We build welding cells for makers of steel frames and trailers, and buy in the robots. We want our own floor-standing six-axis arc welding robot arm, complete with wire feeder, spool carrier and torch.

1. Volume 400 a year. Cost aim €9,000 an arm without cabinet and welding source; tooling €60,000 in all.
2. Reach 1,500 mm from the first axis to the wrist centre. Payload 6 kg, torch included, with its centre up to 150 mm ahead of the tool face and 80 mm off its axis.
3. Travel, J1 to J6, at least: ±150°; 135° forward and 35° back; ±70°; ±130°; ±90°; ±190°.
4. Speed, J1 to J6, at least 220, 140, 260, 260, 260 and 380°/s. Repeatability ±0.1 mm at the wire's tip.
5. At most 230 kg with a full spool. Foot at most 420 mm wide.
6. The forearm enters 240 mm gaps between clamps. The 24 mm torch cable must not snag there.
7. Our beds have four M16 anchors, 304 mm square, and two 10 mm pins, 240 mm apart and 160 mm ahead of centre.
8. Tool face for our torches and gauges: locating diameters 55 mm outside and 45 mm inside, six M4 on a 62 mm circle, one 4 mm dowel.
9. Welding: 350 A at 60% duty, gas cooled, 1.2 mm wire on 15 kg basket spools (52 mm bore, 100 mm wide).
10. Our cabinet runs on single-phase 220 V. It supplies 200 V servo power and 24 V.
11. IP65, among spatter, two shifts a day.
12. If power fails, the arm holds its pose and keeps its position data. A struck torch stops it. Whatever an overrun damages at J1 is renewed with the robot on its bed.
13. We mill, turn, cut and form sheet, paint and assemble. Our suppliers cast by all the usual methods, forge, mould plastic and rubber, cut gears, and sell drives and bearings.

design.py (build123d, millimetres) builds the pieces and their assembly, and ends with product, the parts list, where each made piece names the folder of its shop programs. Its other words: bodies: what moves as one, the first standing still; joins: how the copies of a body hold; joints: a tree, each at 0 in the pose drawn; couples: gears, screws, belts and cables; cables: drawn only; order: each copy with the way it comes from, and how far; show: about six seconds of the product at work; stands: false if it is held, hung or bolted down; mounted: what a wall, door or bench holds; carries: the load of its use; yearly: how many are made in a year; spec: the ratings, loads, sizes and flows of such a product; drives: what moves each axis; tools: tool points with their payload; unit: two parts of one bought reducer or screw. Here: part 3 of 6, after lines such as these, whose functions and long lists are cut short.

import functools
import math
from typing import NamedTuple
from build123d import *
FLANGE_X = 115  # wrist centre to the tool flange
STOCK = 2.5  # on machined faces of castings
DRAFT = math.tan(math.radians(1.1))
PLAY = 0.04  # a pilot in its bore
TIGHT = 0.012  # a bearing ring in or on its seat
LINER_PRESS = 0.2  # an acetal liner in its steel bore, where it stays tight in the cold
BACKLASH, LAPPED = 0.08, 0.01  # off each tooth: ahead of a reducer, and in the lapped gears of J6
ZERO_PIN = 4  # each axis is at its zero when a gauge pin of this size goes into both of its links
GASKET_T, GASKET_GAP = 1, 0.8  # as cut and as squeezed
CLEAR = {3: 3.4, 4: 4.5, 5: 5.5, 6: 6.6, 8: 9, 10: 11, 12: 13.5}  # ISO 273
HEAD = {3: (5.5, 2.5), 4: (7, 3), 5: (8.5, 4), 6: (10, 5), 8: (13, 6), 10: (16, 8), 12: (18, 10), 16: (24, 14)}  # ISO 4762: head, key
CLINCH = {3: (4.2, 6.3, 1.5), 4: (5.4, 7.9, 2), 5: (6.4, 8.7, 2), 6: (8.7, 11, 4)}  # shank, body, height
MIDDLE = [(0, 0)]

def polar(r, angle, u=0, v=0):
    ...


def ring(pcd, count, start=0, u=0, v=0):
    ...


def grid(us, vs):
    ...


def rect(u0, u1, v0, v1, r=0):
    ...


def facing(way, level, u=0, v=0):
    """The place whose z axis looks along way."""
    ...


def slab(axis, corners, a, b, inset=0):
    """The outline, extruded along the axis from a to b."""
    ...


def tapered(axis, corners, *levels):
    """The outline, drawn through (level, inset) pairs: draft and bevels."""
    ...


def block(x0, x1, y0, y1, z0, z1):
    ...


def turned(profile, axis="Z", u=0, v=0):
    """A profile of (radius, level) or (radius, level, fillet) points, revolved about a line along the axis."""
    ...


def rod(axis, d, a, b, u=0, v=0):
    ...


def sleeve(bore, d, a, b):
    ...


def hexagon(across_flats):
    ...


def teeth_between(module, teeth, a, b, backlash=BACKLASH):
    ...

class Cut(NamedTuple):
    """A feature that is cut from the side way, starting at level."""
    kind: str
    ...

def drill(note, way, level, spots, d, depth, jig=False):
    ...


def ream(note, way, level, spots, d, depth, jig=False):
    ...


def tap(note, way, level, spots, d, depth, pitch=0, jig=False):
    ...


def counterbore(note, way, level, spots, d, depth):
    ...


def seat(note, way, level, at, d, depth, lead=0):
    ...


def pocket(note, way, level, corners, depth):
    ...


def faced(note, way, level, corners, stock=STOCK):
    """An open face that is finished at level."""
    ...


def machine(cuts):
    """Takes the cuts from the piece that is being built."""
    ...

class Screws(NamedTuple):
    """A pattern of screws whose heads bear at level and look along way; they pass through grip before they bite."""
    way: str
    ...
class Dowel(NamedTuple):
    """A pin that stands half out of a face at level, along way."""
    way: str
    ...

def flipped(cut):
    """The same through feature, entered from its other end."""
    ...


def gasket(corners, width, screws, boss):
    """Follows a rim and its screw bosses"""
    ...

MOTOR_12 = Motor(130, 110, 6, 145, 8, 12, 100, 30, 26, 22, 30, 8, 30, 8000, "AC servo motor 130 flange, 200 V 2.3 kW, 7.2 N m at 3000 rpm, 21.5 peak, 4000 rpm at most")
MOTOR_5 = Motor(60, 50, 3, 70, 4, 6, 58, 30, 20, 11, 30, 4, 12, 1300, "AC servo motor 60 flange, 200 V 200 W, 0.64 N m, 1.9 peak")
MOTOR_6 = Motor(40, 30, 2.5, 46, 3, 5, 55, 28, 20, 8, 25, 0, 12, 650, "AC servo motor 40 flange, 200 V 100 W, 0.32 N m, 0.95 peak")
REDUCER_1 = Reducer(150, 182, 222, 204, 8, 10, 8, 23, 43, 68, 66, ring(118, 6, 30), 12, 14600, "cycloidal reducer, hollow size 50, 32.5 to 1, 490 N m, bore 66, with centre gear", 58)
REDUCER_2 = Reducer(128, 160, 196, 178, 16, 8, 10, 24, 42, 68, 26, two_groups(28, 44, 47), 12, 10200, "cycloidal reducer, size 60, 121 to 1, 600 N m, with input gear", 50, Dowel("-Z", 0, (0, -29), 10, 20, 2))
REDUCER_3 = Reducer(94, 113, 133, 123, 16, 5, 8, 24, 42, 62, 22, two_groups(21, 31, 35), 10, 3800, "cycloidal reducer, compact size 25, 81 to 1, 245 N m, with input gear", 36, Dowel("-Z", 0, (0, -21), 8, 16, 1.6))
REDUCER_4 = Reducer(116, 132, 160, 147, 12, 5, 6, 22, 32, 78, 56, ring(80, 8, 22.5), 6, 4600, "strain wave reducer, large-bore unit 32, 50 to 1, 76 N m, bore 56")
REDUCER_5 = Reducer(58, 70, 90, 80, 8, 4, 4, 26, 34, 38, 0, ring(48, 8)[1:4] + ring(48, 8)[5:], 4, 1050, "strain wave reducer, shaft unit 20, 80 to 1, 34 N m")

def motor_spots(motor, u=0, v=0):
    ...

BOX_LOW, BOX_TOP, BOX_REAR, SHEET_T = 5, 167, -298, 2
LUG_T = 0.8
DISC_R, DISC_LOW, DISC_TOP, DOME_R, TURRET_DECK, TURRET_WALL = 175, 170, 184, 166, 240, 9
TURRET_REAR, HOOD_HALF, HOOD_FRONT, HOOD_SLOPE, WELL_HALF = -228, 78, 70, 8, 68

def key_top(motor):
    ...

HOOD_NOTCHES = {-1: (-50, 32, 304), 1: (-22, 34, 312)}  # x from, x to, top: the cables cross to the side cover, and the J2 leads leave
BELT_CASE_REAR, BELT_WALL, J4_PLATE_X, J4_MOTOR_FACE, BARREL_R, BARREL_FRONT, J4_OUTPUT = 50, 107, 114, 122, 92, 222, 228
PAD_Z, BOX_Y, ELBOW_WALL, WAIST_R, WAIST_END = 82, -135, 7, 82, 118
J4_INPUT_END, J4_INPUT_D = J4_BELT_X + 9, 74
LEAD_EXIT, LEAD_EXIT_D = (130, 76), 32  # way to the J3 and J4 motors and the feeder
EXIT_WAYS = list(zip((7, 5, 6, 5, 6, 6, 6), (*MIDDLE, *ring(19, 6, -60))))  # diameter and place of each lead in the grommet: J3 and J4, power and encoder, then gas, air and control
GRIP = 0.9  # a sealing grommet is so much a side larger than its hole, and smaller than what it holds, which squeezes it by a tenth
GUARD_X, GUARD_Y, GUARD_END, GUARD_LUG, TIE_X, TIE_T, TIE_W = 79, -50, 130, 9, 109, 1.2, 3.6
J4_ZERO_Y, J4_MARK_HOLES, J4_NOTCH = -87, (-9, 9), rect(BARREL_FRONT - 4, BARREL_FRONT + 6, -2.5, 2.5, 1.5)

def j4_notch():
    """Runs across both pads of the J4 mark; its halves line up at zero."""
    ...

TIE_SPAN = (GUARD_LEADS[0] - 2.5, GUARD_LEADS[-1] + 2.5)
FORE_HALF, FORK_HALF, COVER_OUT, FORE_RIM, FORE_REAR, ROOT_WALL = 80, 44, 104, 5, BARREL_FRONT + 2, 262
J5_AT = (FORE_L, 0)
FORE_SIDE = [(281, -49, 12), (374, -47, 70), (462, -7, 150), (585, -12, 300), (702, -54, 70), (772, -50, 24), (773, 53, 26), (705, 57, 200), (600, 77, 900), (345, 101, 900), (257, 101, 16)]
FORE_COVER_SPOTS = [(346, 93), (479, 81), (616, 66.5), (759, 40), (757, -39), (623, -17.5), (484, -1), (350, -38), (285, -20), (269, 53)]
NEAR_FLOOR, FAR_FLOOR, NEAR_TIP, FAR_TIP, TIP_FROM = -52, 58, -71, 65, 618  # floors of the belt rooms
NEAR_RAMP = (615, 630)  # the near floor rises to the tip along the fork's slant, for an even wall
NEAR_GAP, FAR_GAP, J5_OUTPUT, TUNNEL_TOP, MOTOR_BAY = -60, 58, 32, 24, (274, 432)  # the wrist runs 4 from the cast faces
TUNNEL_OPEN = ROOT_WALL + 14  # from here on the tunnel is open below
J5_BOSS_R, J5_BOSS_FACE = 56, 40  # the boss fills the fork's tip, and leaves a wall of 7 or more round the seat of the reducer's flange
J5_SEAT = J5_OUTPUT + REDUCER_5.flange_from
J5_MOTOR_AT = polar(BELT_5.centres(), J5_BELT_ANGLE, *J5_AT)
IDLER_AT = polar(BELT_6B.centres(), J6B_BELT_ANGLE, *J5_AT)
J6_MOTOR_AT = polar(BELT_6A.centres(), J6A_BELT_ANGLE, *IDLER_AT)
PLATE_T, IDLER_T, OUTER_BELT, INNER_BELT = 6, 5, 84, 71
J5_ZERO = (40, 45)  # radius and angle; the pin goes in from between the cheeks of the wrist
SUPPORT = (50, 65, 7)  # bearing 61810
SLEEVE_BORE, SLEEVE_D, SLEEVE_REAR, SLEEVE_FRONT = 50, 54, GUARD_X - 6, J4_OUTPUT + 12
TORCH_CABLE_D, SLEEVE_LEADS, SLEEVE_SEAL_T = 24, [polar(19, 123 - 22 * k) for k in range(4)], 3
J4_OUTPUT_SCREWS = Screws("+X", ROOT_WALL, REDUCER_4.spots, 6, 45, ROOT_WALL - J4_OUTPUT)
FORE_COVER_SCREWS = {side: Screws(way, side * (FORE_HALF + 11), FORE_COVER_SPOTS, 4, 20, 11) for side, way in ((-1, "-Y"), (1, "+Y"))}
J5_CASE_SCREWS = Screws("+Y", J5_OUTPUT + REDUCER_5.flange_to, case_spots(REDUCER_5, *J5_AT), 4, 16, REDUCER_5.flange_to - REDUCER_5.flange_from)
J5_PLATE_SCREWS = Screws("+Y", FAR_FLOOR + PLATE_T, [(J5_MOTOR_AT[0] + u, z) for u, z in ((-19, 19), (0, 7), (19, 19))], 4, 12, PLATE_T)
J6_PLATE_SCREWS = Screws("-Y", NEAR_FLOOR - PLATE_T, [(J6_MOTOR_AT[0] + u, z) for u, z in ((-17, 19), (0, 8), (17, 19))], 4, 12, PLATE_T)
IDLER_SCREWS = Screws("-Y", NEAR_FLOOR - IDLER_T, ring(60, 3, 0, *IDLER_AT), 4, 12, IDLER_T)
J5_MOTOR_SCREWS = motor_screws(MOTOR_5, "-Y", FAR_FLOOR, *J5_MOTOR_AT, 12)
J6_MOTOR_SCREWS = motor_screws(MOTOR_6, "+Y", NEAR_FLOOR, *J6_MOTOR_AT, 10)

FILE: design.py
LEAD_HOLE = rect(334, 374, -40, 40, 5)  # from the tunnel up to the wrist motors
LEAD_WAYS, WRIST_LEAD, BAY_FLOOR, FORE_BOSS = [(342, -36), (342, 6), (367, -3), (367, 36)], 5, TUNNEL_TOP + 5, 10.6
KEY_WAYS, KEY_WAY_D = [at for at in REDUCER_4.spots if at[1] > TUNNEL_TOP], 12  # to the two upper J4 screws
FORE_CUTS = [
    faced("rear face", "-X", FORE_REAR, rect(-100, 100, -100, 100)),
    seat("pilot of the J4 output", "-X", FORE_REAR, (0, 0), REDUCER_4.output, J4_OUTPUT - FORE_REAR, 0.8),
    seat("bore for the sleeve", "-X", J4_OUTPUT, (0, 0), SLEEVE_D, ROOT_WALL - J4_OUTPUT, 0.5),
    seat("recess for the sleeve's collar", "-X", J4_OUTPUT, (0, 0), 64.4, 3), flipped(J4_OUTPUT_SCREWS.holes()),
    ream("hole for the J4 zeroing pin", "-X", FORE_REAR, [(J4_ZERO_Y, 0)], ZERO_PIN, 14), tap("threads in the J4 mark", "-Y", -BARREL_R - 2, grid((FORE_REAR + 8,), J4_MARK_HOLES), 3, 6, jig=True),
    drill("ways for the key", "+X", MOTOR_BAY[1] + 22, KEY_WAYS, KEY_WAY_D, 24, True),
    *[cut for side, screws in FORE_COVER_SCREWS.items() for cut in (faced("rim for the cover", screws.way, side * FORE_HALF, rect(250, 780, -60, 106)), screws.tapped())],
    pocket("seat of the J6 motor plate", "-Y", NEAR_FLOOR - STOCK, rect(J6_MOTOR_AT[0] - 30, J6_MOTOR_AT[0] + 30, -4, 40, 6.5), STOCK), J6_PLATE_SCREWS.tapped(depth=8),
    seat("seat of the idler", "-Y", NEAR_FLOOR - STOCK, IDLER_AT, 79, STOCK), counterbore("room for the idler shaft", "-Y", NEAR_FLOOR, [IDLER_AT], 20, 3), IDLER_SCREWS.tapped(depth=8),
    seat("seat of the support bearing", "-Y", NEAR_TIP, J5_AT, SUPPORT[1] - TIGHT, SUPPORT[2], 0.5), seat("way of the trunnion", "-Y", NEAR_TIP + SUPPORT[2], J5_AT, 61, 4),
    pocket("seat of the J5 motor plate", "+Y", FAR_FLOOR + STOCK, rect(J5_MOTOR_AT[0] - 29, J5_MOTOR_AT[0] + 36, -1, 40, 6.5), STOCK), J5_PLATE_SCREWS.tapped(),
    seat("seat of the J5 flange", "+Y", FAR_TIP, J5_AT, REDUCER_5.flange + 1, FAR_TIP - J5_SEAT),
    seat("pilot of the J5 case", "+Y", J5_SEAT, J5_AT, REDUCER_5.barrel, 18, 0.5), J5_CASE_SCREWS.tapped(),
    ream("hole for the J5 zeroing pin", "+Y", J5_SEAT, [polar(*J5_ZERO, *J5_AT)], ZERO_PIN, 18)]


@functools.cache
def fore_skin():
    half = FORE_HALF + STOCK
    with BuildPart() as fore:
        add(tapered("Y", FORE_SIDE, (-half, STOCK * -DRAFT), (0, -FORE_HALF * DRAFT), (half, STOCK * -DRAFT)))
        add(turned([(0, FORE_REAR - STOCK), (BARREL_R - 1, FORE_REAR - STOCK), (BARREL_R - 1, FORE_REAR + 9, 8), (68, 244, 6), (67, 264, 3), (50, 280), (0, 280)], "X"))
        add(tapered("Y", rect(FORE_REAR - STOCK, FORE_REAR + 14, -14, 14), (-BARREL_R - 2, 0.4), (-70, 0)))  # zero mark of J4
        add(j4_notch(), mode=Mode.SUBTRACT)
    return fore.part


@functools.cache
def fore_rooms():
    def belt_room(side, floor, tip, ramp=(TIP_FROM, TIP_FROM)):
        with BuildPart() as room:
            add(slab("Y", FORE_SIDE, side * (FORE_HALF + 10), floor + side * STOCK, FORE_RIM))
            add(slab("Z", [(ramp[0], floor), (800, floor), (800, tip), (ramp[1], tip)][::side], -80, 120), mode=Mode.SUBTRACT)
            add([rod("Y", FORE_BOSS, floor, side * (FORE_HALF + 12), *at) for at in FORE_COVER_SPOTS], mode=Mode.SUBTRACT)
        return room.part

    with BuildPart() as fork:  # slot of the fork, tunnel of the torch cable and room for the wrist
        add(slab("Z", [(MOTOR_BAY[1] + 9 + FORK_HALF, 0, FORK_HALF, "round"), (800, -FORK_HALF), (800, FORK_HALF)], -80, 120))
        add(slab("X", rect(-FORK_HALF, FORK_HALF, -80, TUNNEL_TOP, 4), TUNNEL_OPEN, 500))
        add(slab("X", rect(-FORK_HALF, FORK_HALF, -FORK_HALF, TUNNEL_TOP, 4), ROOT_WALL, ROOT_WALL + 22))
        add(slab("Z", [(622, -FORK_HALF + 1), (636, NEAR_GAP, 6), (800, NEAR_GAP), (800, FAR_GAP), (636, FAR_GAP, 6), (622, FORK_HALF - 1)], -80, 120))
        add(turned([(0, J5_BOSS_FACE), (J5_BOSS_R - 1, J5_BOSS_FACE), (J5_BOSS_R, FAR_GAP - 3), (J5_BOSS_R + 4, FAR_GAP + 1), (0, FAR_GAP + 1)], "Y", *J5_AT), mode=Mode.SUBTRACT)
        add(rod("X", SLEEVE_D - 2 * STOCK, FORE_REAR - 10, ROOT_WALL + 1))
    with BuildPart() as bay:  # the wrist motors lie across it
        add(slab("Y", [(MOTOR_BAY[0], BAY_FLOOR, 3), (MOTOR_BAY[1], BAY_FLOOR, 5), (MOTOR_BAY[1], 85, 5), (352, 91, 3), (340, 86.5, 3), (339, 93.5, 1), (MOTOR_BAY[0], 94.5, 3)], -70, 70))
        add(slab("X", rect(-24, 24, BAY_FLOOR, 46, 3), ROOT_WALL, MOTOR_BAY[0] + 4))
        add(slab("Z", LEAD_HOLE, TUNNEL_TOP - 1, BAY_FLOOR + 1))
    bores = [rod("Y", 56, NEAR_TIP - 2, NEAR_GAP + 2, *J5_AT), rod("Y", REDUCER_5.barrel - 2 * STOCK, J5_BOSS_FACE - 2, FAR_TIP + 2, *J5_AT)]
    return fork.part, bay.part, belt_room(-1, NEAR_FLOOR, NEAR_TIP, NEAR_RAMP), belt_room(1, FAR_FLOOR, FAR_TIP), *bores


def make_forearm():
    with BuildPart() as fore:
        add(fore_skin())
        for room in fore_rooms():
            add(room, mode=Mode.SUBTRACT)
        machine(FORE_CUTS)
    return fore.part


def fore_cover_cuts(side):
    screws = FORE_COVER_SCREWS[side]
    return [faced("rim", "-Y" if side > 0 else "+Y", side * (FORE_HALF + GASKET_GAP), rect(250, 780, -60, 106), STOCK + GASKET_GAP), screws.sunk(side * COVER_OUT, 12), flipped(screws.holes())]


def fore_cover_skin(side):
    return tapered("Y", FORE_SIDE, *[(side * y, inset) for y, inset in ((FORE_HALF - STOCK, -0.1), (COVER_OUT - 11, 0.4), (COVER_OUT - 2, 6), (COVER_OUT, 10.5))])


@functools.cache
def fore_cover_room(side):
    rim = FORE_HALF - STOCK
    with BuildPart() as room:
        add(tapered("Y", FORE_SIDE, *[(side * y, inset) for y, inset in ((rim - 2, 4), (COVER_OUT - 12, 4.6), (COVER_OUT - 4, 9.5))]))
        fillet(room.faces().sort_by(Axis.Y)[-(side > 0)].edges(), 4)
        add([Solid.make_cone(7.5, 10, 29, Plane(facing(FORE_COVER_SCREWS[side].way, side * (rim - 3), *at))) for at in FORE_COVER_SPOTS], mode=Mode.SUBTRACT)
    return room.part


def fore_cover(side):
    with BuildPart() as cover:
        add(fore_cover_skin(side))
        add(fore_cover_room(side), mode=Mode.SUBTRACT)
        machine(fore_cover_cuts(side))
    return cover.part


def make_near_cover():
    return fore_cover(-1)


def make_far_cover():
    return fore_cover(1)


def make_forearm_gasket():
    return gasket(FORE_SIDE, FORE_RIM, FORE_COVER_SCREWS[1], FORE_BOSS)


def make_lead_seal():
    """Stuck on the floor of the motor bay, it keeps spatter from the belts; it is slit to each hole as the leads go in"""
    with BuildPart() as seal:
        add(slab("Z", LEAD_HOLE, 0, GASKET_T, -6))
        add([rod("Z", WRIST_LEAD + 0.2, 0, GASKET_T, *at) for at in LEAD_WAYS], mode=Mode.SUBTRACT)
    return seal.part


J4_SLEEVE = [(SLEEVE_BORE / 2 + 1, SLEEVE_REAR), (SLEEVE_D / 2 - 0.1, SLEEVE_REAR), (SLEEVE_D / 2 - 0.1, J4_OUTPUT), (32, J4_OUTPUT), (32, J4_OUTPUT + 3), (SLEEVE_D / 2 - 0.1, J4_OUTPUT + 3),
             (SLEEVE_D / 2 - 0.1, SLEEVE_FRONT - 0.5), (SLEEVE_D / 2 - 0.6, SLEEVE_FRONT), (SLEEVE_BORE / 2, SLEEVE_FRONT), (SLEEVE_BORE / 2, SLEEVE_REAR + 2)]


def make_j4_sleeve():
    """Guards the cables from the spinning input of the reducer; its collar is clamped under the forearm"""
    with BuildPart() as guard:
        add(turned(J4_SLEEVE))
    return guard.part


def make_sleeve_seal():
    """Shuts the sleeve's mouth, and hugs cable and leads; it is slit to each hole as the leads go in"""
    with BuildPart() as seal:
        with BuildSketch():
            Circle(SLEEVE_D / 2 + 0.3)
            Circle(TORCH_CABLE_D / 2 - 0.1, mode=Mode.SUBTRACT)
            with Locations(*SLEEVE_LEADS):
                Circle(WRIST_LEAD / 2 - 0.1, mode=Mode.SUBTRACT)
        extrude(amount=SLEEVE_SEAL_T)
    return seal.part

def motor_plate(at, half, *foot):
    """foot: half width, height and radius of each corner below the motor, from the bottom up."""
    return [(at[0] + side * u, z, r) for side in (1, -1) for u, z, r in (*foot, (half, at[1] + half, 5))[::side]]


J5_PLATE, J6_PLATE = motor_plate(J5_MOTOR_AT, 30, (25.5, 0, 6), (25.5, 26, 12), (30, 38, 12)), motor_plate(J6_MOTOR_AT, 22, (24, 1, 6))
J5_PLATE_CUTS = [seat("pilot of the motor", "-Y", FAR_FLOOR, J5_MOTOR_AT, MOTOR_5.pilot, PLATE_T, 0.4), J5_MOTOR_SCREWS.tapped(depth=PLATE_T), flipped(J5_PLATE_SCREWS.slots(1.5))]
J6_PLATE_CUTS = [seat("pilot of the motor", "+Y", NEAR_FLOOR, J6_MOTOR_AT, MOTOR_6.pilot, PLATE_T, 0.4), J6_MOTOR_SCREWS.tapped(depth=PLATE_T), flipped(J6_PLATE_SCREWS.slots(1.5))]


def make_j5_motor_plate():
    """Shifts in its slots to tension the belt"""
    with BuildPart() as plate:
        add(slab("Y", J5_PLATE, FAR_FLOOR, FAR_FLOOR + PLATE_T))
        machine(J5_PLATE_CUTS)
    return plate.part


def make_j6_motor_plate():
    """Shifts in its slots to tension the first belt"""
    with BuildPart() as plate:
        add(slab("Y", J6_PLATE, NEAR_FLOOR - PLATE_T, NEAR_FLOOR))
        machine(J6_PLATE_CUTS)
    return plate.part


# Round pieces on the near side stand along -y, so that their z is the distance from the middle of the fork.
# The idler seat and the trunnion reach into their large pulleys, so that each pair of bearings stands wide, and close under the belts.
SMALL_BEARING, SHAFT_D = (8, 22, 7), 8  # 608 with C3 clearance, 3.45 kN; at the rated torque of J6 none carries over 0.45 kN
JOURNAL, PINION_JOURNAL = SHAFT_D / 2 + 0.004, (SHAFT_D + 0.009) / 2  # radii, k5 and m5
SMALL_SEAT, SMALL_SHOULDER, BOSS_R = (SMALL_BEARING[1] - TIGHT) / 2, 9.5, 14
IDLER_BEARINGS = (-NEAR_FLOOR, INNER_BELT - SMALL_BEARING[2])
IDLER_SEAT = [(11.4, 52), (36.5, 52), (37, 52.5), (37, 52 + IDLER_T), (BOSS_R, 52 + IDLER_T), (BOSS_R, INNER_BELT - 0.5), (BOSS_R - 0.5, INNER_BELT), (11.4, INNER_BELT), (SMALL_SEAT, INNER_BELT - 0.4),
              (SMALL_SEAT, IDLER_BEARINGS[1]), (SMALL_SHOULDER, IDLER_BEARINGS[1]), (SMALL_SHOULDER, 52 + SMALL_BEARING[2]), (SMALL_SEAT, 52 + SMALL_BEARING[2]), (SMALL_SEAT, 52.4)]
IDLER_SEAT_CUTS = [Screws("+Z", 52 + IDLER_T, ring(60, 3), 4, 12, IDLER_T).slots(1.5)]
IDLER_SHAFT = [(0, 50), (5.2, 50), (5.2, 52), (JOURNAL, 52), (JOURNAL, 95), (3.5, 95.5), (0, 95.5)]
FLAT = 1  # depth of the flats that drive the pulleys


def flat_on_shaft(d, a, b):
    return faced("flat", "+X", d / 2 - FLAT, rect(-d / 2 - 1, d / 2 + 1, a, b), FLAT + 0.1)._replace(kind="flat")


IDLER_SHAFT_CUTS = [flat_on_shaft(SHAFT_D, INNER_BELT + 0.5, 97)]


def make_idler_seat():
    """Carries the shaft between the two J6 belts"""
    with BuildPart() as housing:
        add(turned(IDLER_SEAT))
        machine(IDLER_SEAT_CUTS)
    return housing.part


def make_idler_shaft():
    with BuildPart() as shaft:
        add(turned(IDLER_SHAFT))
        machine(IDLER_SHAFT_CUTS)
    return shaft.part


# ================================================================ wrist (frame WRIST: x along J6, y along J5)
WRIST_R, WRIST_REAR, WRIST_FRONT, CAP_FRONT, CHAMBER, FLANGE_REAR = 54, 60, 90, 112, 67.5, 85
FACET, FACET_BAND = 52.5, (82, 97)  # housing and cap have eight facets, with a round band at their joint
FACETS = [(*at, 4) for at in ring(2 * FACET / math.cos(math.pi / 8), 8, 22.5)]
NEAR_CHEEK, FAR_CHEEK = (-56, -26), (24, 35)
# Both meshes of J6 are set on the bench to 0.02 of backlash, which leaves 3.4 arcmin at the flange and 0.08 in all at the wire's tip:
# the mitre gears by the choice of a shim, the spur gears by a screw that shifts the J6 bearing toward the pinion before the cap clamps it.
J6_MODULE, J6_PINION_TEETH, J6_GEAR_TEETH, MESH_SHIFT = 0.8, 17, 85, 0.1
MITRE_TEETH, MITRE_FACE, MITRE_FRONT, MITRE_BACK, MITRE_PIN, MITRE_SHIM = 20, 5, 7.5, 17, 13, (8.1, 12, 0.5)
MITRE_CROWN, MITRE_WAY = 20, 20.5  # the gear is pinned on the bench, and its turned crown passes the shoulder of the bearing, which the thrust unloads
OFFSET = J6_MODULE * (J6_PINION_TEETH + J6_GEAR_TEETH) / 2
J6_BEARING, J6_BEARING_X, J6_SEAL, J6_SEAL_X = (60, 90, 13), 83, (70, 85, 8), 103
LINER_SEAL = (42, 52, 4)
PINION_BEARINGS, TRUNNION_BEARINGS = (MITRE_BACK, 59), (OFFSET + MITRE_BACK + MITRE_SHIM[2], 78)
TRUNNION_PILOT, TRUNNION_END = 30, TRUNNION_BEARINGS[1] + SMALL_BEARING[2]
TRUNNION_SPOTS = [polar(19.5, a) for a in (67.5, 157.5, -157.5, -67.5)]
J5_OUTPUT_SCREWS = Screws("-Y", FAR_CHEEK[0], REDUCER_5.spots, 4, 16, J5_OUTPUT - FAR_CHEEK[0])
TRUNNION_SCREWS = Screws("-Y", -66, TRUNNION_SPOTS, 4, 20, 66 + NEAR_CHEEK[0])
CAP_SCREWS = Screws("+X", 101, ring(99, 8, 22.5), 3, 20, 101 - WRIST_FRONT)
GEAR_SCREWS = Screws("-X", 73, ring(52.5, 6, 30), 3, 20, FLANGE_REAR - 73)
MOUNT_SCREWS = Screws("+X", FLANGE_X + 8, ring(62, 6), 4, 16, 8)
FLANGE_DOWEL = Dowel("+Z", FLANGE_X, polar(31, 30), 4, 10)
MESH_SCREW = Screws("+Y", J6_BEARING[1] / 2 + 8, [((J6_BEARING_X + WRIST_FRONT) / 2, 0)], 4, 8, 0, "ISO4026")
J6_PLUG, J6_ZERO = (75.5, 0), [(0, 53)]  # the J6 zeroing pin lies in a notch of the cap and one of the torch mount
KEEPER, KEEPER_X = (3.2, 9, 0.8), PINION_BEARINGS[1] + SMALL_BEARING[2]  # two washers hold the pinion shaft's front bearing against the thrust of the mitre gears
KEEPER_SCREWS = Screws("+X", KEEPER_X + KEEPER[2], [polar(14.5, a, -OFFSET) for a in (-45, 45)], 3, 6, KEEPER[2], "ISO7380")
WRIST_CUTS = [
    faced("face for the cap", "+X", WRIST_FRONT, rect(-58, 58, -58, 58)),
    seat("seat of the J6 bearing", "+X", WRIST_FRONT, (0, 0), J6_BEARING[1] + 2 * MESH_SHIFT, WRIST_FRONT - J6_BEARING_X, 0.4),
    seat("gear chamber", "+X", J6_BEARING_X, (0, 0), 78, J6_BEARING_X - CHAMBER),
    seat("seat of the liner's seal", "+X", CHAMBER, (0, 0), *LINER_SEAL[1:], 0.4),
    seat("way of the liner", "+X", CHAMBER - LINER_SEAL[2], (0, 0), 44, CHAMBER - LINER_SEAL[2] - WRIST_REAR),
    tap("thread of the mesh screw", "+Y", WRIST_R, MESH_SCREW.spots, MESH_SCREW.d, 9.5), tap("J6 grease fill", "+Y", FACET, [J6_PLUG], 10, 14.5, 1),
    counterbore("seats of the washers", "+X", CHAMBER, KEEPER_SCREWS.spots, KEEPER[1] + 1, CHAMBER - KEEPER_X), KEEPER_SCREWS.tapped(),
    drill("way of the pinion shaft", "+X", WRIST_FRONT, [(-OFFSET, 0)], MITRE_WAY, WRIST_FRONT - 8),
    Cut("bore", "seats of the pinion shaft's bearings", "+X", WRIST_FRONT, [(-OFFSET, 0)], SMALL_BEARING[1] - TIGHT, WRIST_FRONT - PINION_BEARINGS[0]), CAP_SCREWS.tapped(),
    pocket("near cheek", "-Y", NEAR_CHEEK[0] - STOCK, rect(-45, WRIST_FRONT + 11, -45, 45, 10.5), STOCK),
    seat("pilot of the trunnion", "-Y", NEAR_CHEEK[0], (0, 0), TRUNNION_PILOT, 26.5, 0.4), TRUNNION_SCREWS.tapped(),
    drill("ways for the J5 screws", "-Y", NEAR_CHEEK[0], REDUCER_5.spots, 7.6, NEAR_CHEEK[1] - NEAR_CHEEK[0]),
    seat("pilot of the J5 output", "+Y", FAR_CHEEK[1], (0, 0), REDUCER_5.output, FAR_CHEEK[1] - J5_OUTPUT, 0.5), flipped(J5_OUTPUT_SCREWS.holes()),
    ream("hole for the J5 zeroing pin", "+Y", FAR_CHEEK[1], [polar(*J5_ZERO)], ZERO_PIN, FAR_CHEEK[1] - FAR_CHEEK[0])]


@functools.cache
def wrist_casting():
    with BuildPart() as wrist:
        add(turned([(22 - STOCK, WRIST_REAR), (WRIST_R - 7, WRIST_REAR, 3), (WRIST_R, WRIST_REAR + 9, 6), (WRIST_R, WRIST_FRONT + STOCK), (34, WRIST_FRONT + STOCK), (34, CHAMBER + STOCK), (22 - STOCK, CHAMBER + STOCK)], "X"))
        add(rod("X", 2 * WRIST_R + 10, WRIST_REAR, FACET_BAND[0]) - slab("X", FACETS, WRIST_REAR, FACET_BAND[0]), mode=Mode.SUBTRACT)
        add(slab("Y", [(0, 0, 33, "round"), (WRIST_REAR + 6, -37), (WRIST_REAR + 6, 37)], *FAR_CHEEK))
        add(slab("Y", [(0, 0, 33, "round"), (WRIST_REAR + 6, -29), (WRIST_REAR + 6, 29)], NEAR_CHEEK[0] + 13, NEAR_CHEEK[1]))
        add(slab("Y", [(0, 0, 32, "round"), (40, -16, 20), (WRIST_FRONT - 3, -14, 4), (WRIST_FRONT - 3, 14, 4), (40, 16, 20)], NEAR_CHEEK[0] - STOCK, NEAR_CHEEK[0] + 14))
    return wrist.part


def make_wrist_housing():
    with BuildPart() as wrist:
        add(wrist_casting())
        machine(WRIST_CUTS)
    return wrist.part


def on_axis(cut):
    """A feature of the wrist or fork, for a round piece that is drawn along z."""
    return cut._replace(way={"+X": "+Z", "-X": "-Z", "-Y": "+Z"}[cut.way], level=abs(cut.level))


BEARING_END = J6_BEARING_X + J6_BEARING[2]
NIP = 0.1  # the gear stands off the flange by this, so that they clamp the inner ring of the J6 bearing
CAP_REAR = WRIST_FRONT + GASKET_GAP  # the cap seats on the outer ring
WRIST_CAP = [(45.4, CAP_REAR), (WRIST_R, CAP_REAR), (WRIST_R, CAP_FRONT - 1), (WRIST_R - 1, CAP_FRONT), (43, CAP_FRONT), (42.5, CAP_FRONT - 1),
             (42.5, J6_SEAL_X), (39.5, J6_SEAL_X), (39.5, BEARING_END), (45, BEARING_END), (45, CAP_REAR + 0.4)]
WRIST_CAP_CUTS = [on_axis(CAP_SCREWS.sunk(CAP_FRONT, 6.2)), on_axis(CAP_SCREWS.holes()), Cut("flute", "notch for the zeroing pin", "+Z", CAP_FRONT, J6_ZERO, ZERO_PIN, 8)]
TOOL_FLANGE = [(23, FLANGE_REAR), (29.5, FLANGE_REAR), (30, FLANGE_REAR + 0.5), (30, BEARING_END), (35, BEARING_END), (35, FLANGE_X - 1.5), (34.4, FLANGE_X), (27.5 - PLAY / 4, FLANGE_X),
               (27.5 - PLAY / 4, FLANGE_X + 2.5), (27, FLANGE_X + 3), (23, FLANGE_X + 3), (22.5, FLANGE_X + 2.5), (22.5, FLANGE_REAR + 0.5)]  # locates on 55 outside or 45 inside
TOOL_FLANGE_CUTS = [on_axis(MOUNT_SCREWS.tapped(depth=10)), on_axis(GEAR_SCREWS.tapped()), FLANGE_DOWEL.tight()]
GEAR_FROM, GEAR_TO = 69, 79
J6_GEAR = [(22, GEAR_FROM), (J6_MODULE * (J6_GEAR_TEETH + 2) / 2, GEAR_FROM), (J6_MODULE * (J6_GEAR_TEETH + 2) / 2, GEAR_TO), (32.5, GEAR_TO), (32.5, J6_BEARING_X),
           (30, J6_BEARING_X), (30, FLANGE_REAR - 0.5), (29.6, FLANGE_REAR - NIP), (22, FLANGE_REAR - NIP)]
J6_GEAR_CUTS = [on_axis(GEAR_SCREWS.sunk(GEAR_FROM, 6)), on_axis(GEAR_SCREWS.holes())]
PINION_SHAFT = [(0, MITRE_FRONT), (3.5, MITRE_FRONT), (PINION_JOURNAL, MITRE_FRONT + 0.5), (PINION_JOURNAL, 66), (5.4, 66), (5.4, GEAR_FROM - 0.5), (J6_MODULE * (J6_PINION_TEETH + 2) / 2, GEAR_FROM - 0.5),
                (J6_MODULE * (J6_PINION_TEETH + 2) / 2, GEAR_TO + 0.5), (0, GEAR_TO + 0.5)]
PINION_SHAFT_CUTS = [ream("hole for the cross pin", "+X", PINION_JOURNAL, [(0, MITRE_PIN)], 2.97, 2 * PINION_JOURNAL, True)]
SPACER = sleeve(SHAFT_D + 0.2, 11, PINION_BEARINGS[0] + SMALL_BEARING[2], PINION_BEARINGS[1])
TRUNNION = [(11.4, 53), (TRUNNION_PILOT / 2 - 0.5, 53), (TRUNNION_PILOT / 2 - PLAY / 2, 53.5), (TRUNNION_PILOT / 2 - PLAY / 2, 56), (24.5, 56), (25 + TIGHT / 2, 56.5), (25 + TIGHT / 2, -NEAR_TIP), (27, -NEAR_TIP), (27, 2 - NEAR_TIP),
            (BOSS_R, 2 - NEAR_TIP), (BOSS_R, TRUNNION_END), (11.4, TRUNNION_END), (SMALL_SEAT, TRUNNION_END - 0.4), (SMALL_SEAT, TRUNNION_BEARINGS[1]), (SMALL_SHOULDER, TRUNNION_BEARINGS[1]),
            (SMALL_SHOULDER, TRUNNION_BEARINGS[0] + SMALL_BEARING[2]), (SMALL_SEAT, TRUNNION_BEARINGS[0] + SMALL_BEARING[2]), (SMALL_SEAT, 53.4)]
TRUNNION_CUTS = [on_axis(TRUNNION_SCREWS.sunk(NEAR_TIP - 2, 7.6)), on_axis(TRUNNION_SCREWS.holes())]
MITRE_SHAFT = [(0, OFFSET + MITRE_FRONT), (3.5, OFFSET + MITRE_FRONT), (JOURNAL, OFFSET + MITRE_FRONT + 0.5), (JOURNAL, 95), (3.5, 95.5), (0, 95.5)]
MITRE_SHAFT_CUTS = [flat_on_shaft(SHAFT_D, TRUNNION_END + 0.5, 98), ream("hole for the cross pin", "+X", JOURNAL, [(0, OFFSET + MITRE_PIN)], 2.97, 2 * JOURNAL, True)]


LINER = [(19.8, WRIST_REAR - 2), (20.5, WRIST_REAR - 2), (LINER_SEAL[0] / 2, WRIST_REAR), (LINER_SEAL[0] / 2, GEAR_FROM - 1), (23, GEAR_FROM - 1), (23, GEAR_FROM), (22 + LINER_PRESS / 2, GEAR_FROM), (22 + LINER_PRESS / 2, J6_BEARING_X),
         (21.8, WRIST_FRONT), (21.8, 104), (19.5, 104), (19, 103), (19, WRIST_REAR + 2)]


def make_wrist_liner():
    """Keeps the torch cable from the gear, and turns in the lip seal that shuts the back of the gear chamber"""
    with BuildPart() as liner:
        add(turned(LINER))
    return liner.part


def make_wrist_cap():
    with BuildPart() as cap:
        add(turned(WRIST_CAP))
        add(rod("Z", 2 * WRIST_R + 10, FACET_BAND[1], CAP_FRONT) - slab("Z", FACETS, FACET_BAND[1], CAP_FRONT), mode=Mode.SUBTRACT)
        machine(WRIST_CAP_CUTS)
    return cap.part


def make_cap_gasket():
    """Shuts the gear chamber between housing and cap"""
    with BuildPart() as seal:
        with BuildSketch():
            Circle(WRIST_R)
            Circle(J6_BEARING[1] / 2 + 0.5, mode=Mode.SUBTRACT)
            with Locations(*CAP_SCREWS.spots):
                Circle(CLEAR[CAP_SCREWS.d] / 2, mode=Mode.SUBTRACT)
        extrude(amount=GASKET_T)
    return seal.part


def make_tool_flange():
    with BuildPart() as hollow:
        add(turned(TOOL_FLANGE))
        machine(TOOL_FLANGE_CUTS)
    return hollow.part


def make_j6_gear():
    """Also clamps the inner ring of the J6 bearing"""
    with BuildPart() as gear:
        add(turned(J6_GEAR))
        add(teeth_between(J6_MODULE, J6_GEAR_TEETH, GEAR_FROM - 1, FLANGE_REAR + 1, LAPPED), mode=Mode.INTERSECT)
        machine(J6_GEAR_CUTS)
    return gear.part


def make_pinion_shaft():
    with BuildPart() as shaft:
        add(turned(PINION_SHAFT))
        add(teeth_between(J6_MODULE, J6_PINION_TEETH, 0, GEAR_TO + 1, LAPPED), mode=Mode.INTERSECT)
        machine(PINION_SHAFT_CUTS)
    return shaft.part


def make_bearing_spacer():
    with BuildPart() as spacer:
        add(turned(SPACER))
    return spacer.part


def make_trunnion():
    """The wrist's pivot in the near fork arm; the J6 drive passes through it"""
    with BuildPart() as trunnion:
        add(turned(TRUNNION))
        machine(TRUNNION_CUTS)
    return trunnion.part


def make_mitre_shaft():
    with BuildPart() as shaft:
        add(turned(MITRE_SHAFT))
        machine(MITRE_SHAFT_CUTS)
    return shaft.part


# ================================================================ torch (z is the distance from the wrist centre)
MOUNT_FRONT, SENSOR_FRONT, HOLDER_FRONT, SENSOR_PILOT, SENSOR_BORE = 155, 240, 304, 74, 36
NECK_D, NECK_WALL, NECK_START, NECK_BEND, NECK_R, NECK_STRAIGHT, NECK_TAIL = 16, 3, 226, 26, 70, 126, 66
JACKET_D, JACKET_FROM, JACKET_SHORT = 18, 250, 6
SENSOR_SCREWS = Screws("+X", MOUNT_FRONT + 30, ring(86, 4, 45), 5, 40, 30)
MOUNT = [(28, FLANGE_X), (40, FLANGE_X), (40, FLANGE_X + 2), (52, FLANGE_X + 2), (54, FLANGE_X + 4), (54, 142), (51, 145), (51, MOUNT_FRONT), (SENSOR_PILOT / 2 + 0.5, MOUNT_FRONT),
         (SENSOR_PILOT / 2, MOUNT_FRONT - 0.5), (SENSOR_PILOT / 2, MOUNT_SCREWS.level), (22.5, MOUNT_SCREWS.level), (22.5, FLANGE_X + 3.5), (27.5, FLANGE_X + 3.5), (27.5, FLANGE_X + 0.5)]
SENSOR_DOWEL = Dowel("+Z", MOUNT_FRONT, (43, 0), 4, 10)
MOUNT_CUTS = [on_axis(MOUNT_SCREWS.holes()), on_axis(SENSOR_SCREWS.tapped()), FLANGE_DOWEL.easy(), SENSOR_DOWEL.tight(),
              Cut("flute", "notch for the zeroing pin", "-Z", FLANGE_X + 2, J6_ZERO, ZERO_PIN, 8), Cut("flute", "grip flutes", "+Z", MOUNT_FRONT, ring(118, 8, 22.5), 16, MOUNT_FRONT - FLANGE_X - 1.5)]
# Four screws draw the holder on to the sleeve's collar, and so press the neck's foot with 6 kN on the face of the sensor's conductor; a dowel there lets it in one way only.
CONTACT, FOOT_PILOT, FOOT_R, FOOT_FRONT = 222, 206, 15, 236
NECK_DOWEL = Dowel("+Z", CONTACT, (0, 12), 3, 10)
NECK_FOOT = [(NECK_D / 2 - NECK_WALL, FOOT_PILOT), (NECK_D / 2 - 0.7, FOOT_PILOT), (NECK_D / 2 - PLAY / 2, FOOT_PILOT + 2), (NECK_D / 2 - PLAY / 2, CONTACT), (FOOT_R, CONTACT), (FOOT_R, FOOT_FRONT),
             (NECK_D / 2 + 0.05, FOOT_FRONT), (NECK_D / 2 + 0.05, NECK_START), (NECK_D / 2 - NECK_WALL, NECK_START)]
NECK_FOOT_CUTS = [NECK_DOWEL.easy()]
NECK_SLEEVE_D, NECK_SLEEVE_END, HOLDER_REAR, HOLDER_R = 23, 266, SENSOR_FRONT + 0.5, 25
HOLDER = [(NECK_SLEEVE_D / 2, HOLDER_REAR + 0.5), (NECK_SLEEVE_D / 2 + 0.5, HOLDER_REAR), (HOLDER_R, HOLDER_REAR), (HOLDER_R, 260), (16, HOLDER_FRONT), (NECK_SLEEVE_D / 2 + 0.5, HOLDER_FRONT), (NECK_SLEEVE_D / 2, HOLDER_FRONT - 0.5)]
NECK_ANGLES, SCALLOP_R, SCALLOP_D = (30, 150, 210, 330), 22.5, 10  # the screws' seats lie a little outside them, so that they open through the side with a blunt edge
NECK_SCREWS = Screws("+Z", SENSOR_FRONT + 8, [polar(21.5, a) for a in NECK_ANGLES], 4, 16, 8)
HOLDER_SCREW = Screws("+Y", HOLDER_R - 1, [(0, 251)], 5, 6, 0)  # takes the clip of a blow-off hose
HOLDER_CUTS = [counterbore("open seats of the M4 heads", "+Z", HOLDER_FRONT, [polar(SCALLOP_R, a) for a in NECK_ANGLES], SCALLOP_D, HOLDER_FRONT - NECK_SCREWS.level),
               flipped(NECK_SCREWS.holes()), HOLDER_SCREW.sunk(HOLDER_R), HOLDER_SCREW.tapped(),
               tap("second thread for the hose clip", "-X", -HOLDER_R, HOLDER_SCREW.spots, HOLDER_SCREW.d, 7, jig=True)]
NECK_SLEEVE = [(FOOT_R + 0.1, CONTACT + 0.5), (SENSOR_BORE / 2 - 0.6, CONTACT + 0.5), (SENSOR_BORE / 2 - 0.1, CONTACT + 1), (SENSOR_BORE / 2 - 0.1, HOLDER_REAR), (NECK_SLEEVE_D / 2 - PLAY, HOLDER_REAR),
               (NECK_SLEEVE_D / 2 - PLAY, NECK_SLEEVE_END - 0.6), (NECK_SLEEVE_D / 2 - 0.6, NECK_SLEEVE_END), (JACKET_D / 2 + 0.1, NECK_SLEEVE_END), (JACKET_D / 2 + 0.1, FOOT_FRONT), (FOOT_R + 0.1, FOOT_FRONT)]
HOLDER_CAP = [(JACKET_D / 2 + 0.1, HOLDER_FRONT - 8), (NECK_SLEEVE_D / 2 - 0.05, HOLDER_FRONT - 8), (NECK_SLEEVE_D / 2 - 0.05, HOLDER_FRONT), (17.5, HOLDER_FRONT), (17.5, HOLDER_FRONT + 3), (JACKET_D / 2 + 0.1, HOLDER_FRONT + 3)]
BEND_START = NECK_START + NECK_STRAIGHT
NOZZLE_AT = Pos(0, -NECK_R, BEND_START) * Rot(NECK_BEND, 0, 0) * Pos(0, NECK_R, NECK_TAIL)  # end of the neck
COLLAR_LIP, COLLAR_FRONT, SKIRT_R, HEAD_R = 1.5, 4, 9.4, 9.8  # the collar's lip is caught between neck and diffuser, and its rim laps the insulator's skirt, so that nothing live is bare
COLLAR = [(JACKET_D / 2 + 0.05, -15), (10.3, -15), (11, -14.3), (11, COLLAR_FRONT), (SKIRT_R + 0.1, COLLAR_FRONT), (SKIRT_R + 0.1, COLLAR_LIP), (7.1, COLLAR_LIP), (7.1, 0), (NECK_D / 2 + 0.05, 0),
          (NECK_D / 2 + 0.05, -JACKET_SHORT), (JACKET_D / 2 + 0.05, -JACKET_SHORT)]
NECK_THREAD, NECK_THREAD_L, INSULATOR_SEAT, BAND_FROM, NOZZLE_SEAT, NOZZLE_GROOVE = 12, 15, 6, 10, 23, (19.2, 46, 47.5)
DIFFUSER_THREAD, NOZZLE_THREAD = (12, 1, 19, 8), (17, 1, 37, 25)  # diameter, pitch, from, to: both are in metal, and one lies ahead of the other
DIFFUSER = [(2.5, -12), (NECK_THREAD / 2 - 1, -12), (NECK_THREAD / 2, -11), (NECK_THREAD / 2, -3.5), (4.8, -3.5), (4.8, 0), (7, 0), (7, COLLAR_LIP), (8, COLLAR_LIP), (8, INSULATOR_SEAT), (6, INSULATOR_SEAT),
            (6, 19), (5.3, 19.7), (5.3, 52), (4.8, 52.5), (2.5, 52.5)]
DIFFUSER_CUTS = [tap("M6 for the contact tip", "+Z", 52.5, MIDDLE, 6, 9), drill("gas way round the liner", "-Z", -12, MIDDLE, 6.8, 54.5), *[drill("gas holes", way, 6, [(0, 40)], 2.5, 12, True) for way in ("+X", "+Y")]]
# The insulator is a wearing part, bought like the contact tip: glass-filled silicone resin, moulded between a brass nut and a threaded brass sleeve, and keyed into both
INSULATOR_NUT = [(6.1, INSULATOR_SEAT), (7.5, INSULATOR_SEAT), (7.5, 11), (7, 11), (7, 15), (7.5, 15), (7.5, 20), (6, 20), (6, 9), (6.1, 9)]
INSULATOR_SLEEVE = [(8.7, BAND_FROM), (HEAD_R, BAND_FROM), (HEAD_R, NOZZLE_SEAT), (8.5, NOZZLE_SEAT), (8.5, 37), (7.8, 37.7), (6.7, 37.7), (6.7, 21.5), (8.7, 21.5), (8.7, 14), (8.3, 14), (8.3, 12), (8.7, 12)]
INSULATOR = [(8.1, COLLAR_LIP + 0.2), (SKIRT_R, COLLAR_LIP + 0.2), (SKIRT_R, COLLAR_FRONT + 0.2), (HEAD_R, COLLAR_FRONT + 0.2), (HEAD_R, NOZZLE_SEAT), (6.7, NOZZLE_SEAT), (6.7, 38.5), (5.5, 38.5), (5.5, 20),
             (6.5, 20), (6.5, INSULATOR_SEAT + 0.2), (8.1, INSULATOR_SEAT + 0.2)]
NOZZLE = [(8.6, NOZZLE_SEAT), (10, NOZZLE_SEAT), (10, 88), (9.2, 90), (8, 90), (8, 40), (8.5, 40), (8.5, 25), (8.6, 25)]
WIRE_END = 104


def make_torch_mount():
    with BuildPart() as mount:
        add(turned(MOUNT))
        machine(MOUNT_CUTS)
    return mount.part


def make_neck_holder():
    with BuildPart() as holder:
        add(turned(HOLDER))
        machine(HOLDER_CUTS)
    return holder.part


def swan_neck(bore, d, start, short=0):
    """The straight, the bend and the tail of a tube that follows the neck."""
    straight = turned(sleeve(bore, d, start, BEND_START))
    return [straight, Solid.revolve(straight.faces().sort_by(Axis.Z)[-1], NECK_BEND, Axis((0, -NECK_R, BEND_START), (1, 0, 0))), turned(sleeve(bore, d, -NECK_TAIL, -short)).moved(NOZZLE_AT)]


def make_neck_jacket():
    """Insulates the live tube from inside the sleeve to under the collar."""
    with BuildPart() as jacket:
        add(swan_neck(NECK_D, JACKET_D, JACKET_FROM, JACKET_SHORT))
    return jacket.part


def make_torch_neck():
    with BuildPart() as neck:
        add(swan_neck(NECK_D - 2 * NECK_WALL, NECK_D, NECK_START))
        chamfer([e for e in neck.edges().filter_by(GeomType.CIRCLE) if e.radius > NECK_D / 2 - 0.1 and min((e.arc_center - end).length for end in (Vector(0, 0, NECK_START), NOZZLE_AT.position)) < 0.1], 0.5)
        add(rod("Z", NECK_THREAD, -NECK_THREAD_L, 0).moved(NOZZLE_AT), mode=Mode.SUBTRACT)  # thread for the diffuser
    return neck.part


def make_neck_foot():
    """Silver soldered on the neck in an aligning jig, with its dowel hole in the plane of the bend"""
    with BuildPart() as foot:
        add(turned(NECK_FOOT))
        machine(NECK_FOOT_CUTS)
    return foot.part


def make_neck_sleeve():
    """Passes the holder's thrust to the neck's foot, at 14 MPa, and keeps the welding current out of the robot"""
    with BuildPart() as bush:
        add(turned(NECK_SLEEVE))
    return bush.part


def make_holder_cap():
    """Steadies the neck in the holder's mouth, and keeps spatter out."""
    with BuildPart() as cap:
        add(turned(HOLDER_CAP))
    return cap.part


def make_neck_collar():
    with BuildPart() as collar:
        add(turned(COLLAR))
    return collar.part


def make_gas_diffuser():
    with BuildPart() as diffuser:
        add(turned(DIFFUSER))
        machine(DIFFUSER_CUTS)
    return diffuser.part


def make_nozzle_insulator():
    with BuildPart() as bush:
        add(turned(INSULATOR))
        add([turned(INSULATOR_NUT), turned(INSULATOR_SLEEVE)], mode=Mode.SUBTRACT)
    return bush.part


def make_gas_nozzle():
    with BuildPart() as nozzle:
        add(turned(NOZZLE))
        add(turned(sleeve(NOZZLE_GROOVE[0], 22, *NOZZLE_GROOVE[1:])), mode=Mode.SUBTRACT)
    return nozzle.part


# ================================================================ bought parts
def revolved(profile, cuts=()):
    with BuildPart() as part:
        add(turned(profile))
        machine(cuts)
    return part.part


def male(d, pitch, a, b):
    return [{"male": True, "d": d, "pitch": pitch, "from": (0, 0, a), "to": (0, 0, b)}]


def female(d, pitch, a, b):
    return [{"male": False, "d": d, "pitch": pitch, "from": (0, 0, a), "to": (0, 0, b)}]


@functools.cache
def make_screw(d, length, norm):
    r, tip = d / 2, 0.12 * d
    if norm == "ISO7380":
        top, key, head = 0.55 * d, 0.63 * d, [(0.95 * d, 0), (0.95 * d, 0.08 * d), (0.86 * d, 0.22 * d), (0.39 * d, 0.55 * d)]
    elif norm in ("ISO4026", "ISO4017"):
        top, key, head = 0, 0.5 * d, []
    else:
        top, key, head = d, HEAD[d][1], [(HEAD[d][0] / 2, 0), (HEAD[d][0] / 2, 0.9 * d), (HEAD[d][0] / 2 - 0.1 * d, d)]
    with BuildPart() as screw:
        add(turned([(0, -length), (r - tip, -length), (r, tip - length), (r, 0), *head, (0, top)]))
        if norm == "ISO4017":
            add(slab("Z", hexagon(HEAD[d][0]), 0, 0.7 * d))
        else:
            add(slab("Z", hexagon(key), top - 0.4 * d, top), mode=Mode.SUBTRACT)
    return screw.part


@functools.cache
def make_nut(d, across_flats, height):
    with BuildPart() as nut:
        add(slab("Z", hexagon(across_flats), 0, height))
        add(rod("Z", d, 0, height), mode=Mode.SUBTRACT)
    return nut.part


def make_clinch_nut(d):
    shank, body, height = CLINCH[d]
    return revolved([(d / 2, -0.9), (shank / 2, -0.9), (shank / 2, 0), (body / 2, 0), (body / 2, height), (d / 2, height)])


def make_ring(bore, d, width, edge=0):
    r = d / 2
    return revolved([(bore / 2, 0), (r - edge, 0), (r, edge), (r, width - edge), (r - edge, width), (bore / 2, width)] if edge else sleeve(bore, d, 0, width))


def make_race(bearing, pitch_d, outer):
    """One ring of a large bearing; the rollers or balls are the ridge on the inner one."""
    bore, d, w = bearing
    r, back = (pitch_d / 2 + 0.04, d / 2) if outer else (pitch_d / 2, bore / 2)
    edge = back - 0.5 if outer else back + 0.5
    return revolved([(back, 0.5), (edge, 0), (r, 0), (r, 0.25 * w), (r + 0.25 * w, 0.5 * w), (r, 0.75 * w), (r, w), (edge, w), (back, w - 0.5)])


def lip_profile(shaft, d, w, z=0):
    """Drawn free: the rim presses on the bore, and the lip on the shaft."""
    r, out = shaft / 2, d / 2
    rim, lip = min(1.6, (out - r) / 4), min(2.6, (out - r) * 0.6)
    return [(r + 0.6 * lip, z), (out - 0.4, z), (out + 0.15, z + 1), (out + 0.15, z + w), (out - rim, z + w), (out - rim, z + 2), (r + lip, z + 2), (r + 0.85 * lip, z + w - 0.4), (r + 0.5 * lip, z + w - 0.4), (r - 0.1 * (out - r), z + 0.7 * w)]


def make_shaft_seal(shaft, d, w):
    return revolved(lip_profile(shaft, d, w))


def make_grease_plug():
    with BuildPart() as plug:
        add(rod("Z", 10, -8, 0))
        add(slab("Z", hexagon(5), -4, 0), mode=Mode.SUBTRACT)
    return plug.part


def make_pin(d, length):
    return revolved([(0, 0), (0.4 * d, 0), (d / 2, 0.1 * d), (d / 2, length - 0.1 * d), (0.4 * d, length), (0, length)])


def make_diamond_pin(d, length, land):
    """Its standing half bears only along x, across the line to the pilot, and so takes up 0.05 either way in their distance"""
    slope = math.tan(math.radians(30))
    tip = (math.sqrt(d ** 2 - land ** 2) + land / slope) / 2
    with BuildPart() as pin:
        add(make_pin(d, length))
        with BuildSketch(Plane.XY.offset(length / 2)):
            Circle(d)
            Polygon((tip, 0), (0, tip * slope), (-tip, 0), (0, -tip * slope), mode=Mode.SUBTRACT)
        extrude(amount=length / 2, mode=Mode.SUBTRACT)
    return pin.part


def make_grommet(bore, d, length):
    """Its lip snaps behind the wall."""
    return revolved([(bore / 2, -length - 3), (d / 2 - 0.5, -length - 3), (d / 2 + 1, -length), (d / 2, -length), (d / 2, 0), (d / 2 + 3, 0), (d / 2 + 3, 3, 1), (bore / 2, 3)])


def make_lead_grommet():
    """Split, with a hole for each lead; the holes are drawn as the leads stretch them"""
    with BuildPart() as grommet:
        add(make_grommet(0, LEAD_EXIT_D + 2 * GRIP, ELBOW_WALL))
        add([rod("Z", d, -ELBOW_WALL - 3, 3, u, -v) for d, (u, v) in EXIT_WAYS], mode=Mode.SUBTRACT)
    return grommet.part


def make_cable_tie():
    loop = rect(GUARD_Y - SHEET_T - WRIST_LEAD, GUARD_Y, *TIE_SPAN, 0.1)
    with BuildPart() as tie:
        add(slab("Z", loop, -TIE_W / 2, TIE_W / 2, -TIE_T))
        add(block(loop[0][0] - 5, loop[0][0], TIE_SPAN[0], TIE_SPAN[0] + 6, -3, 3))
        add(slab("Z", loop, -TIE_W / 2, TIE_W / 2), mode=Mode.SUBTRACT)
    return tie.part


def make_ribbed_plug():
    r = KEY_WAY_D / 2
    return revolved([(0, 0), (r - 0.4, 0), *[p for z in (0, 2.5, 5) for p in ((r + 0.3, z + 2), (r - 0.2, z + 2.5))], (0, 7.5)])


def make_edge_trim(side):
    """Round a notch of the hood"""
    x0, x1, top = HOOD_NOTCHES[side]
    inner, outer, low = side * (HOOD_HALF - SHEET_T), side * HOOD_HALF, TURRET_DECK + 20
    with BuildPart() as trim:
        add(slab("Y", rect(x0 - 5, x1 + 5, low, top + 5), inner - side, outer + side))
        add(slab("Y", rect(x0 + 1.2, x1 - 1.2, low - 9, top - 1.2, 2), inner - side, outer + side), mode=Mode.SUBTRACT)
        add(slab("Y", rect(x0 - 6, x1 + 6, low, top + 6), inner, outer) - slab("Y", rect(x0, x1, low, top), inner, outer), mode=Mode.SUBTRACT)
    return trim.part


def make_earth_lug():
    with BuildPart() as lug:
        add([rod("Z", 9.5, 0, LUG_T), block(0, 7.1, -1.7, 1.7, 0, LUG_T), rod("X", 4, 6.5, 11.3, 0, 2)])
        add([rod("Z", 5.3, 0, LUG_T), rod("X", 2.4, 6.5, 11.3, 0, 2)], mode=Mode.SUBTRACT)
    return lug.part


# ---------------------------------------------------------------- servo motors
END_THREAD = 16  # M6 in the shafts of the large motors


def motor_section(motor):
    half, cut = motor.size / 2, math.sqrt(2) * (motor.pcd - HEAD[motor.screw][0] - 1.5) / 2 - motor.size / 2
    return [(half, cut), (cut, half), (-cut, half), (-half, cut), (-half, -cut), (-cut, -half), (cut, -half), (half, -cut)]


def plug_at(motor, encoder):
    """The end of the power or encoder plug."""
    return Vector(motor.size / 2 + 0.8 * motor.plug, 0, -motor.stator - motor.brake - motor.encoder / 2 if encoder else motor.plug / 2 - motor.stator)

def rotor_profile(motor, gap=0):
    """Shaft, magnets, brake disc and code disc; with a gap, the room that they turn in."""
    r, core, disc, rear = motor.shaft / 2 + 1.5 + gap, 0.24 * motor.size + 12 * gap, 0.34 * motor.size + 12 * gap, -motor.stator - motor.brake
    steps = [(core, -motor.flange - 6 + gap, 8 - motor.stator - gap), (disc, -motor.stator - 8 + gap, -motor.stator - 12 - gap), (0.2 * motor.size + 12 * gap, rear - 5 + gap, rear - 8 - gap)]
    return [(0, motor.shaft_l), (r - 1.5, motor.shaft_l), (r - 1.5, motor.pilot_h + 1), (r, motor.pilot_h + 1), *[p for out, a, b in steps for p in ((r, a), (out, a), (out, b), (r, b))][:-1], (0, steps[-1][2])]


def rotor_cuts(motor):
    return [tap("end thread", "+Z", motor.shaft_l, MIDDLE, 6, END_THREAD)] if motor.shaft > 14 else []


@functools.cache
def make_stator(motor):
    half, plug = motor.size / 2, plug_at(motor, False)
    with BuildPart() as stator:
        add(slab("Z", rect(-half, half, -half, half, round(0.09 * motor.size)), -motor.flange, 0))
        add(slab("Z", motor_section(motor), -motor.stator, -motor.flange))
        if motor is MOTOR_12:  # cooling ribs
            add([block(u - 1.5, u + 1.5, v - 3, v + 3, -motor.stator, -motor.flange - 6) for u in range(-21, 22, 7) for v in (-half, half)], mode=Mode.SUBTRACT)
        add(rod("Z", motor.pilot - PLAY, 0, motor.pilot_h))
        add(rod("X", motor.plug - 1, half - 1, plug.X, 0, plug.Z))
        add(turned(rotor_profile(motor, 0.04)), mode=Mode.SUBTRACT)
        machine([drill("", "+Z", 0, motor_spots(motor), CLEAR[motor.screw], motor.flange)])
    return stator.part


@functools.cache
def make_rotor(motor):
    with BuildPart() as rotor:
        add(turned(rotor_profile(motor)))
        if motor.key:
            add(block(0, key_top(motor), -motor.key / 2, motor.key / 2, motor.pilot_h + 3, motor.shaft_l - 1))
        else:
            add(block(key_top(motor), motor.shaft, -motor.shaft, motor.shaft, motor.pilot_h + 3, motor.shaft_l), mode=Mode.SUBTRACT)
        machine(rotor_cuts(motor))
    return rotor.part


@functools.cache
def make_brake(motor):
    with BuildPart() as brake:
        add(slab("Z", motor_section(motor), -motor.stator - motor.brake, -motor.stator))
        add(turned(rotor_profile(motor, 0.04)), mode=Mode.SUBTRACT)
    return brake.part


@functools.cache
def make_encoder(motor):
    r, front, plug = round(0.37 * motor.size), -motor.stator - motor.brake, plug_at(motor, True)
    with BuildPart() as encoder:
        add(turned([(0, front), (r, front), (r, front - motor.encoder, 3), (0, front - motor.encoder)]))
        add(rod("X", 6 + 0.4 * motor.plug, r - 3, plug.X, 0, plug.Z))
        add(turned(rotor_profile(motor, 0.04)), mode=Mode.SUBTRACT)
    return encoder.part


# ---------------------------------------------------------------- reducers
J1_GEAR_FACE, J1_HUB, J5_SHAFT = (155, 171), 80, 10
END_GRIP = 18  # the end screw holds the input gear on the motor shaft
INPUT_HUB = {REDUCER_1: J1_HUB, REDUCER_4: J4_INPUT_D, REDUCER_5: 20}  # these inputs run in the case's own lid
CYCLOIDAL = (REDUCER_1, REDUCER_2, REDUCER_3)


def case_bore(reducer):
    return (reducer.output + reducer.barrel) / 2


def main_bearings(reducer):
    """Where the two angular contact bearings, or the one crossed roller bearing, begin."""
    return (reducer.case_from + 8, reducer.length - 21) if reducer in CYCLOIDAL else (reducer.case_from + 8,)


def bearing_width(reducer):
    return 12 if reducer.barrel > 100 else 7


def carrier_end(reducer):
    return reducer.length - 7


def output_cuts(reducer):
    return [tap("output threads", "-Z", 0, reducer.spots, reducer.thread, 2 * reducer.thread + 2.5)]
